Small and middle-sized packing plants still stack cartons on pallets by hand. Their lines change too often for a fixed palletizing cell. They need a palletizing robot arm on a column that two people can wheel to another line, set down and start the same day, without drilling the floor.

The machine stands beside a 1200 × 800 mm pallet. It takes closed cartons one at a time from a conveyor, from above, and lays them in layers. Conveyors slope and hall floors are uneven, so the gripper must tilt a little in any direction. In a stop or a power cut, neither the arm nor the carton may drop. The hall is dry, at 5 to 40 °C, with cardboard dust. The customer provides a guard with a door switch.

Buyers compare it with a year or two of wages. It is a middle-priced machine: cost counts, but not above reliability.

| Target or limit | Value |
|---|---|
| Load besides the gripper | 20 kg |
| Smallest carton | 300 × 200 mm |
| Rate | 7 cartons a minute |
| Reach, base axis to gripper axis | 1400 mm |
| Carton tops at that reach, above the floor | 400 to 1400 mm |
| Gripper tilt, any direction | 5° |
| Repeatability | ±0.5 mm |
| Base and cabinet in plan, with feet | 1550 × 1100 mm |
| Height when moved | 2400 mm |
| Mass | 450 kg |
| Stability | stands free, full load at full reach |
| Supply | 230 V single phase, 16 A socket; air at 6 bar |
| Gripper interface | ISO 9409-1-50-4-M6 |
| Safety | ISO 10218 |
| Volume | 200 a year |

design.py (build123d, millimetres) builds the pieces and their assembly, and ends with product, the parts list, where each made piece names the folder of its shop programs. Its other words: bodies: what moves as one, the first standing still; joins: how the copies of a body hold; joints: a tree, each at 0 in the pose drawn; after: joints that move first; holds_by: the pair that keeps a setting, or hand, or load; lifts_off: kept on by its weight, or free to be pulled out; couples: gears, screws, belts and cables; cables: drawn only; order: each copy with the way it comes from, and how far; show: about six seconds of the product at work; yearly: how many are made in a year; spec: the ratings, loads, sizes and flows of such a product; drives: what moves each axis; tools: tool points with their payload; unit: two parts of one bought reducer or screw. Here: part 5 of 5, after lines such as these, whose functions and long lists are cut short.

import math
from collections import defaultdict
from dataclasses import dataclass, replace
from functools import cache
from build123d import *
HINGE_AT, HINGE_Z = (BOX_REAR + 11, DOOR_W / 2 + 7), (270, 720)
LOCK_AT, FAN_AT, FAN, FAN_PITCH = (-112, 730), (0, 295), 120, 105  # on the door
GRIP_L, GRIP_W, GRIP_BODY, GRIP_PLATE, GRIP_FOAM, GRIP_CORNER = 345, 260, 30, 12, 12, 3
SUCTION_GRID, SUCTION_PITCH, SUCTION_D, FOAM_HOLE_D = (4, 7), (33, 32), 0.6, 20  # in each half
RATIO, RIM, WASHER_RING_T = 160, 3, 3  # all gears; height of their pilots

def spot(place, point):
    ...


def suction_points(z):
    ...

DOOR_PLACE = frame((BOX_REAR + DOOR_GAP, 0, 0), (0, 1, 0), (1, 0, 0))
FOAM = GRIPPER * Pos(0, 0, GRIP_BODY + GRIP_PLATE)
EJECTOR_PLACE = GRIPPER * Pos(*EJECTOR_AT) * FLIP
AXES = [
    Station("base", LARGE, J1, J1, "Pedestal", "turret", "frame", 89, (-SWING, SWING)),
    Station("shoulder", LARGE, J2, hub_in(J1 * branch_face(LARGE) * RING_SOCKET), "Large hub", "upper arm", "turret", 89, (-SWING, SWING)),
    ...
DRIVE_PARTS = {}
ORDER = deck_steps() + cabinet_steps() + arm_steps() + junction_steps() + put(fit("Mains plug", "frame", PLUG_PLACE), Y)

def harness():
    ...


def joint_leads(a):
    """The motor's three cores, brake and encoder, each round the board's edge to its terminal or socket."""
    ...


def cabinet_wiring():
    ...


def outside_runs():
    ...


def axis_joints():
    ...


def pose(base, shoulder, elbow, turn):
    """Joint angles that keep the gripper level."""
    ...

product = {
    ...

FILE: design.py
    # The axes' ranges are limits in the controller, which also keeps the links 25 mm from each other and from the cabinet; nobody stands in
    # the arm's reach while it runs, and the guard that sees to this belongs to the site. Castors, feet and buttons are drawn fixed
    "joints": axis_joints() + [
        {"name": "lock", "type": "hinge", "on": "door", "moves": "lock", "at": list(spot(DOOR_PLACE, (*LOCK_AT, 0))), "axis": [1, 0, 0], "holds_by": ["Lock barrel-1", "Lock plug-1"]},
        {"name": "door", "type": "hinge", "on": "frame", "moves": "door", "at": [*HINGE_AT, HINGE_Z[0]], "axis": [0, 0, 1], "range": [0, 220],
         "after": {"lock": 90}, "holds_by": "hand", "lifts_off": True}],
    "couples": [{"follows": a.rotor_body, "drive": a.name, "ratio": RATIO * (1 if a.housing_turns else -1), "between": DRIVE_PARTS[a.name][1], "unit": True} for a in AXES],
    # rated is the lesser of the gear's limit for mean torque and what the motor gives through it at 65%; peak is the gear's repeated peak.
    "drives": [{"joint": a.name, "by": DRIVE_PARTS[a.name][0], "rated": a.size.torque[0], "peak": a.size.torque[1], "speed": a.speed, "brake": True} for a in AXES],
    "tools": [{"on": "Foam pad-1", "at": list(spot(FOAM, (0, 0, GRIP_FOAM))), "payload_kg": 20}],
    # Supply rails
    #   230 V, 16 A: plug, mains connector, terminal block, isolator, C16 breaker, filter. Backplate, deck, box, side cover, column, service panel
    #     and door each have their own earth wire and stud; the arm is earthed through the pedestal's bare seat and bolts.
    #   48 V, 62 A: contactor, drive supply, 63 A fuse, rail contactor. The controller keeps all drives together under 3 kW, and the chopper, on the
    #     arm's side of the rail contactor, takes the braking energy. Red and black cores with ring lugs run from board to board: 10 mm2 up to the
    #     elbow, and 4 mm2 (PTFE) behind the elbow board's 30 A fuse to the wrist. Minus is earthed and never switched, so a short to the frame shuts the supply down.
    #   24 V, 8.8 A: control supply, for controller, safety relay, contactor coils, screen, pendant, lamps, fan, valves and both pressure switches,
    #     3.4 A in all, and for the arm. The green bus cable carries CAN and, on 0.75 mm2 cores and 8.5 A plugs, 24 V for the boards' logic (0.7 A,
    #     3 A fuse) and the brake line (5 A fuse), which passes two 6 A contacts of the safety relay. The six coils take 3 A to lift, and after 0.3 s
    #     are held at half duty, 0.75 A on the line. Both lines return through the black power core to the star point; the CAN plug's third pin
    #     is only the screen. Lugs and bus plugs go through the wrist's 11 mm tubes one after the other.
    # Each drive board feeds its own motor (three orange cores: 6 mm2 for 55 A peak at base and shoulder and 50 A at the elbow, 1.5 mm2 for 21 A at
    #   the wrist), releases its brake from the brake line through a low-side switch (blue lead), and reads its two encoder rings (grey lead, 5 V).
    # The safety relay takes, in two channels each (yellow cables): the console's stop, the pendant's stop and enabling switch, the mode switch,
    #   and the guard's door switch and an outside stop on two of the signal sockets. Its instant contact makes the controller ramp the axes to
    #   rest (stop category 1); 0.5 s later, whatever the software does, it opens both contactors and the brake line, and the brakes close.
    #   Both contactors close together, so that the supply's soft start charges the boards. With the key at "free the brakes" they stay open,
    #   the enabling switch feeds the brake line, and the axis that is chosen on the pendant can be moved by hand.
    # Reset and start (ISO 10218-2): with the key at "run" they work only from the buttons outside the guard's door, on the third signal socket,
    #   which is wired to the relay's first reset input and to the controller. The console's two buttons pass the key's contacts for "teach" and
    #   "free the brakes" alone, where the arm needs the enabling switch and keeps under 250 mm/s. Each turn of the key trips the relay.
    # Air, 6 bar: coupler, air unit, shut-off valve, junction box, conduit, ejector, chambers, foam. The shut-off valve has two coils and the
    #   ejector's supply valve is open without current, so that a carton stays held in a stop. The three lower air ports are spares.
    # A cable of several cores is drawn as one; lugs and plugs on the boards, tees, cable ties and the bus's end resistor are left out
    "cables": harness() + [c for a in AXES for c in joint_leads(a)] + cabinet_wiring() + outside_runs(),
    # Welded groups are welded in jigs and coated before bought parts go on, and the cables are drawn in joint by joint
    "order": ORDER,
    "show": [{"move": pose(-50, 30, 35, -85), "seconds": 1.3}, {"move": pose(-50, 5, 5, -85), "seconds": 0.8}, {"move": pose(60, 10, 5, 40), "seconds": 1.9},
             {"move": pose(60, 50, 30, 85), "seconds": 1.2}, {"move": {a.name: 0 for a in AXES}, "seconds": 1.5}],
    "spec": {"grams": 380000, "volts": 230, "watts": 3400, "size": [None, None, 2180],
             "flows": [{"of": "air", "bar": -0.8, "in": list(spot(FOAM, suction_points(GRIP_FOAM / 2)[0])), "out": list(spot(EJECTOR_PLACE, (0, 0, 6))), "bore": SUCTION_D}]},
}
